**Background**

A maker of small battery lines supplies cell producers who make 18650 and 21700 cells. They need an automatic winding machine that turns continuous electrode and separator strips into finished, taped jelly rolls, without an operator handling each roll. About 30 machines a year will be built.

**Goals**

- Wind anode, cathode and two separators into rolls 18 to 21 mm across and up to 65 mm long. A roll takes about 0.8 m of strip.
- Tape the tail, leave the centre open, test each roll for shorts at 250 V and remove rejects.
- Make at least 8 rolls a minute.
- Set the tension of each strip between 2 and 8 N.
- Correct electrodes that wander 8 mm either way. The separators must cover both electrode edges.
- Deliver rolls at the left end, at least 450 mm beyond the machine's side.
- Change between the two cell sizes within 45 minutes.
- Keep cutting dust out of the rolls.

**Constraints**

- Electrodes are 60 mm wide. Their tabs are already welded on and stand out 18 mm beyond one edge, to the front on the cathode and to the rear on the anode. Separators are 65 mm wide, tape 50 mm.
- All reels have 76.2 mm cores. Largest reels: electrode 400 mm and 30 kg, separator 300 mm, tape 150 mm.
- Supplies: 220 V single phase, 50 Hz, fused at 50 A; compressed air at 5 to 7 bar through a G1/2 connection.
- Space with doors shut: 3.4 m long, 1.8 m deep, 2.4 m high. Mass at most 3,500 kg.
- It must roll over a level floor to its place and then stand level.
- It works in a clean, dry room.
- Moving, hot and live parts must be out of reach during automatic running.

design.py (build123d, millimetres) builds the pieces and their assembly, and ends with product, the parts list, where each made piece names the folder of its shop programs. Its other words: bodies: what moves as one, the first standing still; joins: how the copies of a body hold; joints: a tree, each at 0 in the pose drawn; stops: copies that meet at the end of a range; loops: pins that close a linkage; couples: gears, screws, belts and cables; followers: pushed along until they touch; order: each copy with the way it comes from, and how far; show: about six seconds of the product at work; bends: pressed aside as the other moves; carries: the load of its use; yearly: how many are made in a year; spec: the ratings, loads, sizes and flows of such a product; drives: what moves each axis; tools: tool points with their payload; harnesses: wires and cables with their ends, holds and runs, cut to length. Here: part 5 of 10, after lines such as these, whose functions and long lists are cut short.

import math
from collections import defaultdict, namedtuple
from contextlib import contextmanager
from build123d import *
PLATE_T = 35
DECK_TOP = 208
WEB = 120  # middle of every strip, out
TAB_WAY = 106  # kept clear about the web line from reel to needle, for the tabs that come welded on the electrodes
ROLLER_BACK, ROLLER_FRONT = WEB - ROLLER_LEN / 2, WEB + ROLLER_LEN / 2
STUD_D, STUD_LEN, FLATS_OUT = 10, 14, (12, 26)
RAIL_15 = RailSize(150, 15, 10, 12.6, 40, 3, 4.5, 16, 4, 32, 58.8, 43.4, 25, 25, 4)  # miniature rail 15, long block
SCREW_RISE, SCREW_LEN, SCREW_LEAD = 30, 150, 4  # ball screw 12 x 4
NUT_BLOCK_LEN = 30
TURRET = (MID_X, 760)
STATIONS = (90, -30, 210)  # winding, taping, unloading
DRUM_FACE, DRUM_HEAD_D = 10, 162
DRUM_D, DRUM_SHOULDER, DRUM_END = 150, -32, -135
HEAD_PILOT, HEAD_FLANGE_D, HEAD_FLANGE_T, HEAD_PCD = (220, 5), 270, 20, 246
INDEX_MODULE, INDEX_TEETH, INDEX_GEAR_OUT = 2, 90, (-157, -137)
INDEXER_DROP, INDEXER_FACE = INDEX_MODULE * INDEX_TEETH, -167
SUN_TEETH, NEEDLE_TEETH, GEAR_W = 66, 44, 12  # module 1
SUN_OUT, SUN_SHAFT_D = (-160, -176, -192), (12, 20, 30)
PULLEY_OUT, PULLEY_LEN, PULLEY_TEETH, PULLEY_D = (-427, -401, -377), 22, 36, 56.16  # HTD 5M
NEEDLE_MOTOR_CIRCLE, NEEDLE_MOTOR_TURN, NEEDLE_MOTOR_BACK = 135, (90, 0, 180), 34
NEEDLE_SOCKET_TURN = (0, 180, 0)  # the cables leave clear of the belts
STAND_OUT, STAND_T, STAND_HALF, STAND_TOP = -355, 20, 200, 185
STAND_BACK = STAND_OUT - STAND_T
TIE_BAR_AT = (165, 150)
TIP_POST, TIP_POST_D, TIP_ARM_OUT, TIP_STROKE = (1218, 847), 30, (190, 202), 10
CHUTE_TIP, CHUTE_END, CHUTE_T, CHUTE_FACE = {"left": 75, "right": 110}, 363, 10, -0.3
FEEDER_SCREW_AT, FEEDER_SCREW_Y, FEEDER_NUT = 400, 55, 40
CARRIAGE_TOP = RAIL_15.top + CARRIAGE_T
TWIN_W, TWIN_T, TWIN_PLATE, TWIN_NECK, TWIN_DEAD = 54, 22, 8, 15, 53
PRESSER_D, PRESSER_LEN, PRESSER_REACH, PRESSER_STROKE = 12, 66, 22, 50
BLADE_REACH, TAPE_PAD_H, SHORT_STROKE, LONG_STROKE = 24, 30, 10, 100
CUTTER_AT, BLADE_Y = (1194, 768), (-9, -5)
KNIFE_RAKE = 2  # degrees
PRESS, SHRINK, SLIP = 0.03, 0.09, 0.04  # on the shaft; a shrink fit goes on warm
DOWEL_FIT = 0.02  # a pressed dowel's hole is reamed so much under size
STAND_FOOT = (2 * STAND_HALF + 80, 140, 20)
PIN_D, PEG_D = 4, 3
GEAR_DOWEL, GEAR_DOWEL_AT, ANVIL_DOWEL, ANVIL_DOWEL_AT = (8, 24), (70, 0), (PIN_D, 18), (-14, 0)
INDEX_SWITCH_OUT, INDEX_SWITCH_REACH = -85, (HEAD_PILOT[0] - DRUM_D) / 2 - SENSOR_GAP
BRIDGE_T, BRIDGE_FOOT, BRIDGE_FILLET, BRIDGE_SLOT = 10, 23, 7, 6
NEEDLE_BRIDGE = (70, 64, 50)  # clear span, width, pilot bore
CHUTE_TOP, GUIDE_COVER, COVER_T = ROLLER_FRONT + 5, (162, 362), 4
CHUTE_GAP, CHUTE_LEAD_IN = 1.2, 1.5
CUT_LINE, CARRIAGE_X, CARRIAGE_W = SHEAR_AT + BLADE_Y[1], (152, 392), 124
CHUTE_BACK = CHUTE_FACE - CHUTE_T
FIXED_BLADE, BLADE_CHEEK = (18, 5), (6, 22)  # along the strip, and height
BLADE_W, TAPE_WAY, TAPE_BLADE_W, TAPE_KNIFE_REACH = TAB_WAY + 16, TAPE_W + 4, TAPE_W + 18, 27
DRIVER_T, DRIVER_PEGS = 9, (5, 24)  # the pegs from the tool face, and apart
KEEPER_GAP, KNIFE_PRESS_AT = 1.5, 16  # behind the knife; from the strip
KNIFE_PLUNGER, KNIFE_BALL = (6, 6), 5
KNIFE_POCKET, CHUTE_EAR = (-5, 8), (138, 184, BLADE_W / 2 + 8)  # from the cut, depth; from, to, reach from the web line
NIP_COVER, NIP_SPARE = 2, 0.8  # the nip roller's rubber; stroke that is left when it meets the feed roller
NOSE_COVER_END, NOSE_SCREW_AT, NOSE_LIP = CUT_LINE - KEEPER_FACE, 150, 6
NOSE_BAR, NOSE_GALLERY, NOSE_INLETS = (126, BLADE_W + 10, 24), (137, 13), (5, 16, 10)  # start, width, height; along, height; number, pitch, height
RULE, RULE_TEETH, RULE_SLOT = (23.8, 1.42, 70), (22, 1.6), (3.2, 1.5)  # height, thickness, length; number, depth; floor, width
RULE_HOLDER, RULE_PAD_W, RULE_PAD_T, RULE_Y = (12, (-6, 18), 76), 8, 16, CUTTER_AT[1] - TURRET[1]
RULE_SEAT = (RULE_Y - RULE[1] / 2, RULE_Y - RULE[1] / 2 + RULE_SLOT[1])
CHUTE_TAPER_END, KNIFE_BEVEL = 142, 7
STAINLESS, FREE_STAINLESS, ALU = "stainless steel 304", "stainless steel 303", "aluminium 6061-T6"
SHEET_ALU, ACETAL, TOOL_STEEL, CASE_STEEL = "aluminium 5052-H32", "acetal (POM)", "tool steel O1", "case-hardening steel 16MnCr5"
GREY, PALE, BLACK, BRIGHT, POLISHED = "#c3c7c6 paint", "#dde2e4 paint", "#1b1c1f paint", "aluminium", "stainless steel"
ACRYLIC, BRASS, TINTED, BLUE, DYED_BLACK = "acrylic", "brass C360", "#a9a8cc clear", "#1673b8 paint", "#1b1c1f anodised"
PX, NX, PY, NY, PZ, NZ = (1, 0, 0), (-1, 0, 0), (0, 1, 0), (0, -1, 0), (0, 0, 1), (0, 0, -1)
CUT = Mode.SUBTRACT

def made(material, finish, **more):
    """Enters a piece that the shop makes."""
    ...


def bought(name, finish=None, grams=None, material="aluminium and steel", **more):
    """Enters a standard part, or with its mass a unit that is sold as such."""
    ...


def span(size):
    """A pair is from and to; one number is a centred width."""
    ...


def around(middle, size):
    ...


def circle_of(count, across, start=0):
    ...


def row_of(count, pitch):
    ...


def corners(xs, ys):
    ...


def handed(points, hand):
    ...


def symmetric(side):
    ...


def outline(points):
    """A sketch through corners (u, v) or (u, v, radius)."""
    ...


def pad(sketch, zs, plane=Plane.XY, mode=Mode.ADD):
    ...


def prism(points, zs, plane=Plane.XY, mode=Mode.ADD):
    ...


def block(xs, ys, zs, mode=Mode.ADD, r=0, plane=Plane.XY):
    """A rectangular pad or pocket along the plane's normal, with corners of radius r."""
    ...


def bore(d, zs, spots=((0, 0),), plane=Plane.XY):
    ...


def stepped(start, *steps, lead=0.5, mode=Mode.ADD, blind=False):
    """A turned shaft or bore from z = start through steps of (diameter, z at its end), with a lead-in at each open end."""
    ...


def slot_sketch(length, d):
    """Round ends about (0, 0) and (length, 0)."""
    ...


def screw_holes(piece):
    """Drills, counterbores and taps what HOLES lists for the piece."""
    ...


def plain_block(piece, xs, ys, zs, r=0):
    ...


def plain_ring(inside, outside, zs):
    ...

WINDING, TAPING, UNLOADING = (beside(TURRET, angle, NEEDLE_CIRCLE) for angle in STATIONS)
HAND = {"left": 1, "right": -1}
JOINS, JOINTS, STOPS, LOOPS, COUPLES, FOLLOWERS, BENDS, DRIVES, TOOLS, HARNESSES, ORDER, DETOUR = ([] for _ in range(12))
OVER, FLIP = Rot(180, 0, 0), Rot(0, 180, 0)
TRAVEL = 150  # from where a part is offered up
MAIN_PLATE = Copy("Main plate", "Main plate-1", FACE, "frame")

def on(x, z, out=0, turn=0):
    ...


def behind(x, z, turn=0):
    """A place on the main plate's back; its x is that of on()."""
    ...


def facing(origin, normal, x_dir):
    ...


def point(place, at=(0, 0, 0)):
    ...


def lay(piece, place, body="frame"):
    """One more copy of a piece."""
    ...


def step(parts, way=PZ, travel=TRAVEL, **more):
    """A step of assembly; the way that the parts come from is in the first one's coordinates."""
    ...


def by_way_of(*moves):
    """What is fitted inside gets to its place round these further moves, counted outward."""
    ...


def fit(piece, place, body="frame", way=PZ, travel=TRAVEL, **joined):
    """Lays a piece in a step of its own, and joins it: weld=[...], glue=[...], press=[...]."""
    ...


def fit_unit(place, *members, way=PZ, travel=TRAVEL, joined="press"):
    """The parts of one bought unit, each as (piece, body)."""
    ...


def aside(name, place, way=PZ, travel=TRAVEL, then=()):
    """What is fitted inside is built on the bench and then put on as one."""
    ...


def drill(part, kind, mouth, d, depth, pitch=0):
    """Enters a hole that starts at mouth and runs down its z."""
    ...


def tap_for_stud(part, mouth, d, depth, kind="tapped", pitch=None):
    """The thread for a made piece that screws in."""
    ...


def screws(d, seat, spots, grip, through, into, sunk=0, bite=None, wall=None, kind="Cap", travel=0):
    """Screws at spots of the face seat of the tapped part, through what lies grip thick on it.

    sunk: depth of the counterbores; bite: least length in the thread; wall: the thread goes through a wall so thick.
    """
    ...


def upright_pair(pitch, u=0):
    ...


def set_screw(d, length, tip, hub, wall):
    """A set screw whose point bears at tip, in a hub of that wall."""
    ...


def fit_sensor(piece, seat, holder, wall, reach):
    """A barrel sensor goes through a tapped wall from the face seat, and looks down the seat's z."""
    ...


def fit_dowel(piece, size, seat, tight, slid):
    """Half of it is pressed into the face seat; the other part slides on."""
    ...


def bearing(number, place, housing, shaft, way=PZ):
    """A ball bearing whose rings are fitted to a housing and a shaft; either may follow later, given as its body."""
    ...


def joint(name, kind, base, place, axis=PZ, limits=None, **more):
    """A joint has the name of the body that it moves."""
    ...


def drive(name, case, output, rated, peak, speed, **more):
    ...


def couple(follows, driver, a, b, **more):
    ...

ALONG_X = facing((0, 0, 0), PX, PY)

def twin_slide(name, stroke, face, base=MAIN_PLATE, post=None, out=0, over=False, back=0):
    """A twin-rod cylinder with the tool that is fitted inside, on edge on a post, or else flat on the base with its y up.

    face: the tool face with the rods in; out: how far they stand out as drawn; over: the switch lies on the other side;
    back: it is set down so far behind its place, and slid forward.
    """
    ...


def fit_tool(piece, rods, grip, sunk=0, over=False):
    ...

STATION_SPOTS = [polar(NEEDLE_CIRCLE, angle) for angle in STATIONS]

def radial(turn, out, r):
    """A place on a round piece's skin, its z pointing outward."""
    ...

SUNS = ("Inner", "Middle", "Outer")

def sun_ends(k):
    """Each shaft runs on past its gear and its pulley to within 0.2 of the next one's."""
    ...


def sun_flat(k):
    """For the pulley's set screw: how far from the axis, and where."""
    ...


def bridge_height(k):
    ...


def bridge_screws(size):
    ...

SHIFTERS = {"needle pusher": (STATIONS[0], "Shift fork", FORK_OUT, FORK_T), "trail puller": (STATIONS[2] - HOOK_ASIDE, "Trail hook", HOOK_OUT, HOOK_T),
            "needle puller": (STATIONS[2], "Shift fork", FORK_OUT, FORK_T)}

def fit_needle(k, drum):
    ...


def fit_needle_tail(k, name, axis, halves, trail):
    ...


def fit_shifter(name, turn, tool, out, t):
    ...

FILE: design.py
def fit_head(frame):
    centre, suns = on(*TURRET), []
    drill(MAIN_PLATE, "plain", centre, DRUM_HEAD_D + 2, PLATE_T)
    drill(MAIN_PLATE, "plain", behind(*TURRET), *HEAD_PILOT)
    with aside("winding head", centre, NZ, 2 * TRAVEL):
        housing = fit("Head housing", centre)
        rings = [bearing("6830", centre * Pos(0, 0, out), housing, "turret", way)[1] for out, way in ((DRUM_SHOULDER - 20, PZ), (DRUM_END, NZ))]
        drum = fit("Turret drum", centre, "turret", press=rings)
        spindles = [fit_needle(k, drum) for k in range(3)]
        _, pilot = bearing("6001", centre * Pos(0, 0, DRUM_END), drum, "sun 1", NZ)
        wheel = lay("Turret gear", centre, "turret")
        fit_dowel("Gear dowel", GEAR_DOWEL, centre * Pos(*GEAR_DOWEL_AT, DRUM_END) * OVER, drum, wheel)
        step([wheel], NZ)
        screws(10, centre * Pos(0, 0, DRUM_END) * OVER, STATION_SPOTS, DRUM_END - INDEX_GEAR_OUT[0], wheel, drum, sunk=11, bite=20, travel=TRAVEL)
        needles = [fit_needle_tail(k, *spindle) for k, spindle in enumerate(spindles)]
        for k, size in enumerate(SUNS):
            name, (front, rear), place = f"sun {k + 1}", sun_ends(k), centre * Rot(0, 0, STATIONS[0] + 180 / SUN_TEETH)
            with aside(name, centre, NZ, 2 * TRAVEL):
                suns.append(fit(f"{size} sun shaft", place, name, press=[] if k else [pilot]))
                gear = fit(f"{size} sun gear", place * Pos(0, 0, SUN_OUT[k]), name, press=suns[-1:])
                for out, way in ((front - 10, PZ), (rear, NZ)) if k else ():
                    fit(f"{size} sun bearing", place * Pos(0, 0, out), name, way, press=suns[-1:])
                if size == "Middle":
                    fit("Sun thrust bearing", gear.place, name)
            joint(name, "hinge", "turret", centre)
            couple(name, needles[k].name, gear, needles[k].gear, ratio=-NEEDLE_TEETH / SUN_TEETH)
    screws(10, behind(*TURRET), circle_of(6, HEAD_PCD), HEAD_FLANGE_T, housing, MAIN_PLATE)
    with by_way_of((0, 2 * TRAVEL, 0)):
        fit_sensor("Index switch", centre * radial(STATIONS[1], INDEX_SWITCH_OUT, HEAD_PILOT[0] / 2), housing, 21, INDEX_SWITCH_REACH)
    for name, shifter in SHIFTERS.items():
        fit_shifter(name, *shifter)
    ties = []
    for x in span(2 * TIE_BAR_AT[0]):
        seat = behind(TURRET[0] + x, TURRET[1] + TIE_BAR_AT[1])
        tap_for_stud(MAIN_PLATE, seat, STUD_D, STUD_LEN + 3)
        ties.append(fit("Tie bar", seat))
    back, low = centre * Pos(0, 0, STAND_BACK), centre * Pos(0, -INDEXER_DROP)
    with aside("head stand", centre, NZ):
        foot = fit("Stand foot", Pos(TURRET[0], -STAND_OUT + STAND_T / 2, DECK_TOP))
        stand = fit("Head stand", centre, way=PY, weld=[foot])
        indexer, output = lay("Indexer", low * Pos(0, 0, INDEXER_FACE)), lay("Indexer shaft", low * Pos(0, 0, INDEXER_FACE) * Rot(0, 0, 90), "indexer")
        step([indexer, output])
        screws(8, low * Pos(0, 0, STAND_OUT) * OVER, corners(120, (-60, 110)), STAND_T, stand, indexer)
        pinion = fit("Indexer gear", low * Rot(0, 0, 90), "indexer", press=[output])
    screws(10, foot.place, corners(STAND_FOOT[0] - 50, STAND_FOOT[1] - 40), STAND_FOOT[2], foot, frame.deck)
    for tie in ties:
        screws(10, tie.place * Pos(0, 0, -STAND_OUT - PLATE_T), [(0, 0)], STAND_T, stand, tie)
    bearing("6006", back, stand, suns[2], NZ)
    for k in (2, 1, 0):
        rotor, line, flat = f"needle motor {k + 1}", centre * Rot(0, 0, NEEDLE_MOTOR_TURN[k]) * Pos(0, 0, PULLEY_OUT[k]), sun_flat(k)[0]
        if SUNS[k] == "Inner":
            fit("Sun thrust bearing", line, suns[1].body, NZ)
        driven = fit(f"{SUNS[k]} sun pulley", suns[k].place * Pos(0, 0, PULLEY_OUT[k]), suns[k].body, NZ)
        set_screw(5, 8, driven.place * Pos(flat, 0, -PULLEY_LEN / 2) * ALONG_X, driven, PULLEY_D / 2 - flat)
        face = line * Pos(NEEDLE_MOTOR_CIRCLE, 0, -NEEDLE_MOTOR_BACK)
        seat = face * Pos(0, 0, bridge_height(k)) * OVER
        with aside(rotor, seat):
            bridge = fit(f"{SUNS[k]} motor bridge", seat)
            motor, shaft = fit_unit(face * Rot(0, 0, NEEDLE_SOCKET_TURN[k]), ("Needle servo", "frame"), ("Needle servo shaft", rotor), way=NZ)
            screws(5, face * OVER, circle_of(4, 70, 45), 7.5, motor, bridge, wall=BRIDGE_T)
            pulley = fit("Motor pulley", shaft.place * Pos(0, 0, NEEDLE_MOTOR_BACK), rotor, press=[shaft])
        screws(6, seat, bridge_screws(NEEDLE_BRIDGE), BRIDGE_T, bridge, stand, travel=TRAVEL)
        belt = lay("Needle belt", line)
        step([belt], None, in_place="wound")
        joint(rotor, "hinge", "frame", face)
        couple(rotor, suns[k].body, pulley, driven, belt=belt.name)
        drive(needles[k].name, motor, shaft, 0.8, 2.4, 18000, **{"with": "turret"})
    anvil, length = lay("Cutter anvil", centre, "turret"), ROLLER_FRONT - DRUM_FACE
    fit_dowel("Head pin", ANVIL_DOWEL, centre * Pos(*ANVIL_DOWEL_AT, DRUM_FACE), drum, anvil)
    step([anvil], travel=170)
    screws(8, centre * Pos(0, 0, DRUM_FACE), [(0, 0)], length, anvil, drum, sunk=length - 68)
    joint("turret", "hinge", "frame", centre, after={"tip support": TIP_STROKE})
    joint("indexer", "hinge", "frame", low)
    couple("indexer", "turret", pinion, wheel, ratio=-1)
    drive("turret", indexer, output, 40, 120, 600)
    TOOLS.append({"on": needles[0].halves[1].name, "at": point(on(*WINDING, WEB)), "payload_kg": 0.1})


# ---------------------------------------------------------------- Electrode feeders, and the tools round the turret

def feeder_carriage(side):
    (x0, x1), waist = CARRIAGE_X, FEEDER_SCREW_Y + 14
    with BuildPart() as carriage:
        prism(handed([(x0, CHUTE_BACK), (CHUTE_END, CHUTE_BACK), (CHUTE_END, 10, 8), (x1, 10), (x1, CARRIAGE_W, 4), (x1 - 28, CARRIAGE_W, 4),
                      (x1 - 28, waist, 8), (x0 + 26, waist, 8), (x0 + 26, CARRIAGE_W - 9, 4), (x0, CARRIAGE_W - 9, 4)], HAND[side]),
              (RAIL_15.top, CARRIAGE_TOP))
        screw_holes(f"{side.capitalize()} feeder carriage")
    return carriage.part


def feeder_chute(side):
    hand, tip, end, (ear_from, ear_to, ear), (pocket, depth) = HAND[side], CHUTE_TIP[side], CHUTE_END, CHUTE_EAR, KNIFE_POCKET
    with BuildPart() as chute:
        prism([(tip, ROLLER_BACK), (CARRIAGE_X[0] - 30, ROLLER_BACK, 8), (CARRIAGE_X[0], CARRIAGE_TOP), (end, CARRIAGE_TOP), (end, CHUTE_TOP), (ear_to, CHUTE_TOP, 8),
               (ear_to, WEB + ear, 4), (ear_from, WEB + ear, 4), (ear_from, CHUTE_TOP, 8), (tip, CHUTE_TOP)], 40, Plane.XZ)
        prism(handed([(tip, CHUTE_FACE), (end, CHUTE_FACE, 3), (end, CHUTE_BACK), (CHUTE_TAPER_END, CHUTE_BACK), (tip, CHUTE_FACE - 1)], hand),
              (0, 2 * WEB), mode=Mode.INTERSECT)
        for reach, deep in ((2, depth), FIXED_BLADE):  # room for the knife; seat of the fixed blade
            block((CUT_LINE + pocket, CUT_LINE + reach), around(WEB, BLADE_W + 6), (0, hand * (deep - CHUTE_FACE)), CUT, 3, Plane.XZ)
        screw_holes(f"{side.capitalize()} feeder chute")
    return chute.part


@made(ALU, BRIGHT)
def make_left_feeder_carriage():
    return feeder_carriage("left")


@made(ALU, BRIGHT)
def make_right_feeder_carriage():
    return feeder_carriage("right")


@made(ALU, BRIGHT)
def make_left_feeder_chute():
    return feeder_chute("left")


@made(ALU, BRIGHT)
def make_right_feeder_chute():
    return feeder_chute("right")


@made(ALU, "#4a4c52 anodised")
def make_chute_cover():
    """Stands on one land, beyond the tabs' way on the plate's side, and is open to the front. Its lower end strips the electrode off the knife."""
    length, half, land = GUIDE_COVER[1] - GUIDE_COVER[0], CHUTE_TOP - WEB, TAB_WAY / 2 + 12
    with BuildPart() as cover:
        prism(symmetric([(length / 2, -half), (length / 2, half), (length / 2 - land + half, land)]), (0, COVER_T))
        block(length, TAB_WAY, (0, CHUTE_GAP), CUT)
        for x in span(length):
            prism([(x - CHUTE_LEAD_IN, CHUTE_GAP), (x, CHUTE_GAP + CHUTE_LEAD_IN), (x + CHUTE_LEAD_IN, CHUTE_GAP)], TAB_WAY, Plane.XZ, CUT)
        for y in span(28):
            pad(Pos(22 - length / 2, y) * slot_sketch(length - 44, 14), (0, COVER_T), mode=CUT)
        screw_holes("Chute cover")
    return cover.part


def nose_cover(side):
    """Its tongue keeps the pushed electrode on the chute as far as the tip.

    Its bar bridges the tabs' way, holds the knife's plungers, and draws the dust of the cut off through a row of holes that face the knife.
    """
    (start, width, height), (count, pitch, rise), front = NOSE_BAR, NOSE_INLETS, -HAND[side]
    with BuildPart() as cover:
        block((CHUTE_TIP[side] + NOSE_LIP, start), 2 * (CHUTE_TOP - WEB), (0, COVER_T))
        block((start, NOSE_COVER_END), width, (0, COVER_T))
        fillet([edge for edge in cover.edges().filter_by(Axis.Z).group_by(Axis.X)[1] if abs(edge.center().Y) < TAB_WAY / 2], 7)
        block((start, NOSE_COVER_END), width, (0, height))
        block((0, NOSE_COVER_END), TAB_WAY, (0, COVER_T / 2), CUT)
        bore(15, (-front * width / 2, front * count * pitch / 2), [NOSE_GALLERY], Plane.XZ)
        bore(5, (NOSE_GALLERY[0], NOSE_COVER_END), [(y, rise) for y in row_of(count, pitch)], Plane.YZ)
        screw_holes(f"{side.capitalize()} nose cover")
    return cover.part


@made(ALU, "#4a4c52 anodised")
def make_left_nose_cover():
    return nose_cover("left")


@made(ALU, "#4a4c52 anodised")
def make_right_nose_cover():
    return nose_cover("right")


@made(ALU, BRIGHT)
def make_feeder_nut_arm():
    with BuildPart() as arm:
        prism([(-8, -PLATE_T - RAIL_15.top), (8, -PLATE_T - RAIL_15.top), (8, 10, 7), (22, 10), (22, 50), (-22, 50), (-22, 10), (-8, 10, 7)],
              NUT_BLOCK_LEN, Plane.YZ)
        bore(24, NUT_BLOCK_LEN, [(0, SCREW_RISE)], Plane.YZ)
        screw_holes("Feeder nut arm")
    return arm.part


def fixed_blade(piece, width, way):
    """A cheek on each side of the strip's way is ground in one plane with the edge: the knife lies on both through its whole stroke."""
    (length, t), (cheek, rise) = FIXED_BLADE, BLADE_CHEEK
    with BuildPart() as blade:
        block((0, length), width, (0, t))
        for side in (-1, 1):
            block((0, cheek), (side * way / 2, side * width / 2), (t, t + rise))
        screw_holes(piece)
    return blade.part


def flat_knife(width, reach):
    (back, edge), (peg, apart) = BLADE_Y, DRIVER_PEGS
    with BuildPart() as knife:
        block((0.5, reach + KNIFE_BEVEL), BLADE_Y, width)
        raked = Plane(Pos(reach, edge) * Rot(0, KNIFE_RAKE, 0))  # the edge cuts from one side of the strip to the other
        prism([(k * KNIFE_BEVEL, n * (edge - back)) for k, n in ((-2, -2), (2, -2), (2, 2))], 2 * width, raked, CUT)
        bore(PEG_D + 0.2, 20, upright_pair(apart, peg), Plane.XZ)
    return knife.part


@made(TOOL_STEEL, "steel")
def make_fixed_blade():
    return fixed_blade("Fixed blade", BLADE_W, TAB_WAY)


@made(TOOL_STEEL, "steel")
def make_knife():
    return flat_knife(BLADE_W, BLADE_REACH)


@made(TOOL_STEEL, "steel")
def make_tape_blade():
    return fixed_blade("Tape blade", TAPE_BLADE_W, TAPE_WAY)


@made(TOOL_STEEL, "steel")
def make_tape_knife():
    return flat_knife(TAPE_BLADE_W, TAPE_KNIFE_REACH)


@made(ALU, BRIGHT)
def make_knife_driver():
    """The knife floats on its two pegs, so the cylinder's play doesn't reach the cut."""
    return plain_block("Knife driver", (0, DRIVER_T), (BLADE_Y[1] + 0.5, 9), TWIN_W - 3)


@bought("smooth spring plunger 6 x 7 with collar, ball 5, travel 1.6, 14 to 28 N", POLISHED, 1.2, "stainless steel")
def make_knife_plunger():
    """The knife's back keeps its ball pushed in by 1.1."""
    d, depth = KNIFE_PLUNGER
    with BuildPart() as plunger:
        stepped(-depth, (d, 0), (d + 0.5, 1), lead=0.2)
        with Locations((0, 0, KEEPER_GAP - KNIFE_BALL / 2)):
            Sphere(KNIFE_BALL / 2)
    return plunger.part


def fit_shear(name, piece, face, base, post, over):
    """The knife slides in along the fixed blade's cheeks."""
    peg, apart = DRIVER_PEGS
    with twin_slide(name, SHORT_STROKE, face, base, post, over=over, back=SHORT_STROKE) as rods:
        driver = fit_tool("Knife driver", rods, DRIVER_T, over=over)
        for z in span(apart):
            mouth = driver.place * facing((peg, BLADE_Y[1] + 0.5, z), NY, PX)
            drill(driver, "plain", mouth, PEG_D - DOWEL_FIT, TWIN_T)
            fit("Drive peg", mouth * Pos(0, 0, -5.5), name, travel=12, press=[driver])
        fit(piece, driver.place, name, NY, 12)


def press_knife(keeper, seats):
    """Two plungers in the keeper hold the knife on the fixed blade with 24 N each."""
    d, depth = KNIFE_PLUNGER
    for seat in seats:
        drill(keeper, "plain", seat, d - PRESS, depth + 1)
        fit("Knife plunger", seat, keeper.body, travel=12, press=[keeper])


@made(ALU, DYED_BLACK)
def make_rule_holder():
    t, ys, length = RULE_HOLDER
    with BuildPart() as holder:
        block((0, t), ys, length)
        block((RULE_SLOT[0], t), RULE_SEAT, length, CUT)
        screw_holes("Rule holder")
    return holder.part


@bought("serrated cutting rule 4 point, 23.8 x 1.42 x 70, 8 teeth an inch, hardened", "steel", 17, "spring steel")
def make_separator_knife():
    (height, t, length), (count, depth), bevel = RULE, RULE_TEETH, 3
    teeth = [(height - depth * (1 - k % 2), z) for k, z in enumerate(row_of(2 * count + 1, length / count / 2))]
    with BuildPart() as rule:
        block((0, height), t, length)
        for side in (-1, 1):  # each tooth is ground to a point from both faces
            slope = Vector(-bevel, side * t / 2)
            extrude(Plane.XZ * outline([*teeth, (2 * height, length / 2), (2 * height, -length / 2)]), 2 * slope.length, dir=slope, mode=CUT)
    return rule.part


@made("foam", "#c8553d rubber")
def make_cutter_pad():
    """A strip of ejection sponge on each side of the rule leads the teeth by 1.

    The two clamp both separators on the anvil, one on each lip of its groove; the teeth then go 5 through the taut films.
    """
    with BuildPart() as sponge:
        block(RULE_PAD_W, RULE_HOLDER[2], (0, RULE_PAD_T))
    return sponge.part


def fit_separator_cutter():
    (t, (_, side), _), flank = RULE_HOLDER, RULE_Y + RULE[1] / 2
    with twin_slide("separator knife", LONG_STROKE, on(*CUTTER_AT, WEB, 180), post="Tall post") as rods:
        holder = fit_tool("Rule holder", rods, t, 4)
        fit("Separator knife", holder.place * Pos(RULE_SLOT[0], RULE_Y), rods.body, PX)
        for z in row_of(3, 28):
            set_screw(4, 8, holder.place * facing(((RULE_SLOT[0] + t) / 2, flank, z), PY, PX), holder, side - flank)
        for y in around(RULE_Y, RULE_PAD_W + RULE_SLOT[1]):
            sponge = fit("Cutter pad", holder.place * Pos(t, y) * ALONG_X, rods.body, glue=[holder])
            BENDS.append([sponge.name, "Cutter anvil-1"])


@bought("nip roller 12 x 66, polyurethane covered, with two built-in needle bearings 4 x 8", "steel", 18, "steel")
def make_nip_roller():
    return plain_ring(PIN_D + SLIP, PRESSER_D - 2 * NIP_COVER, PRESSER_LEN)
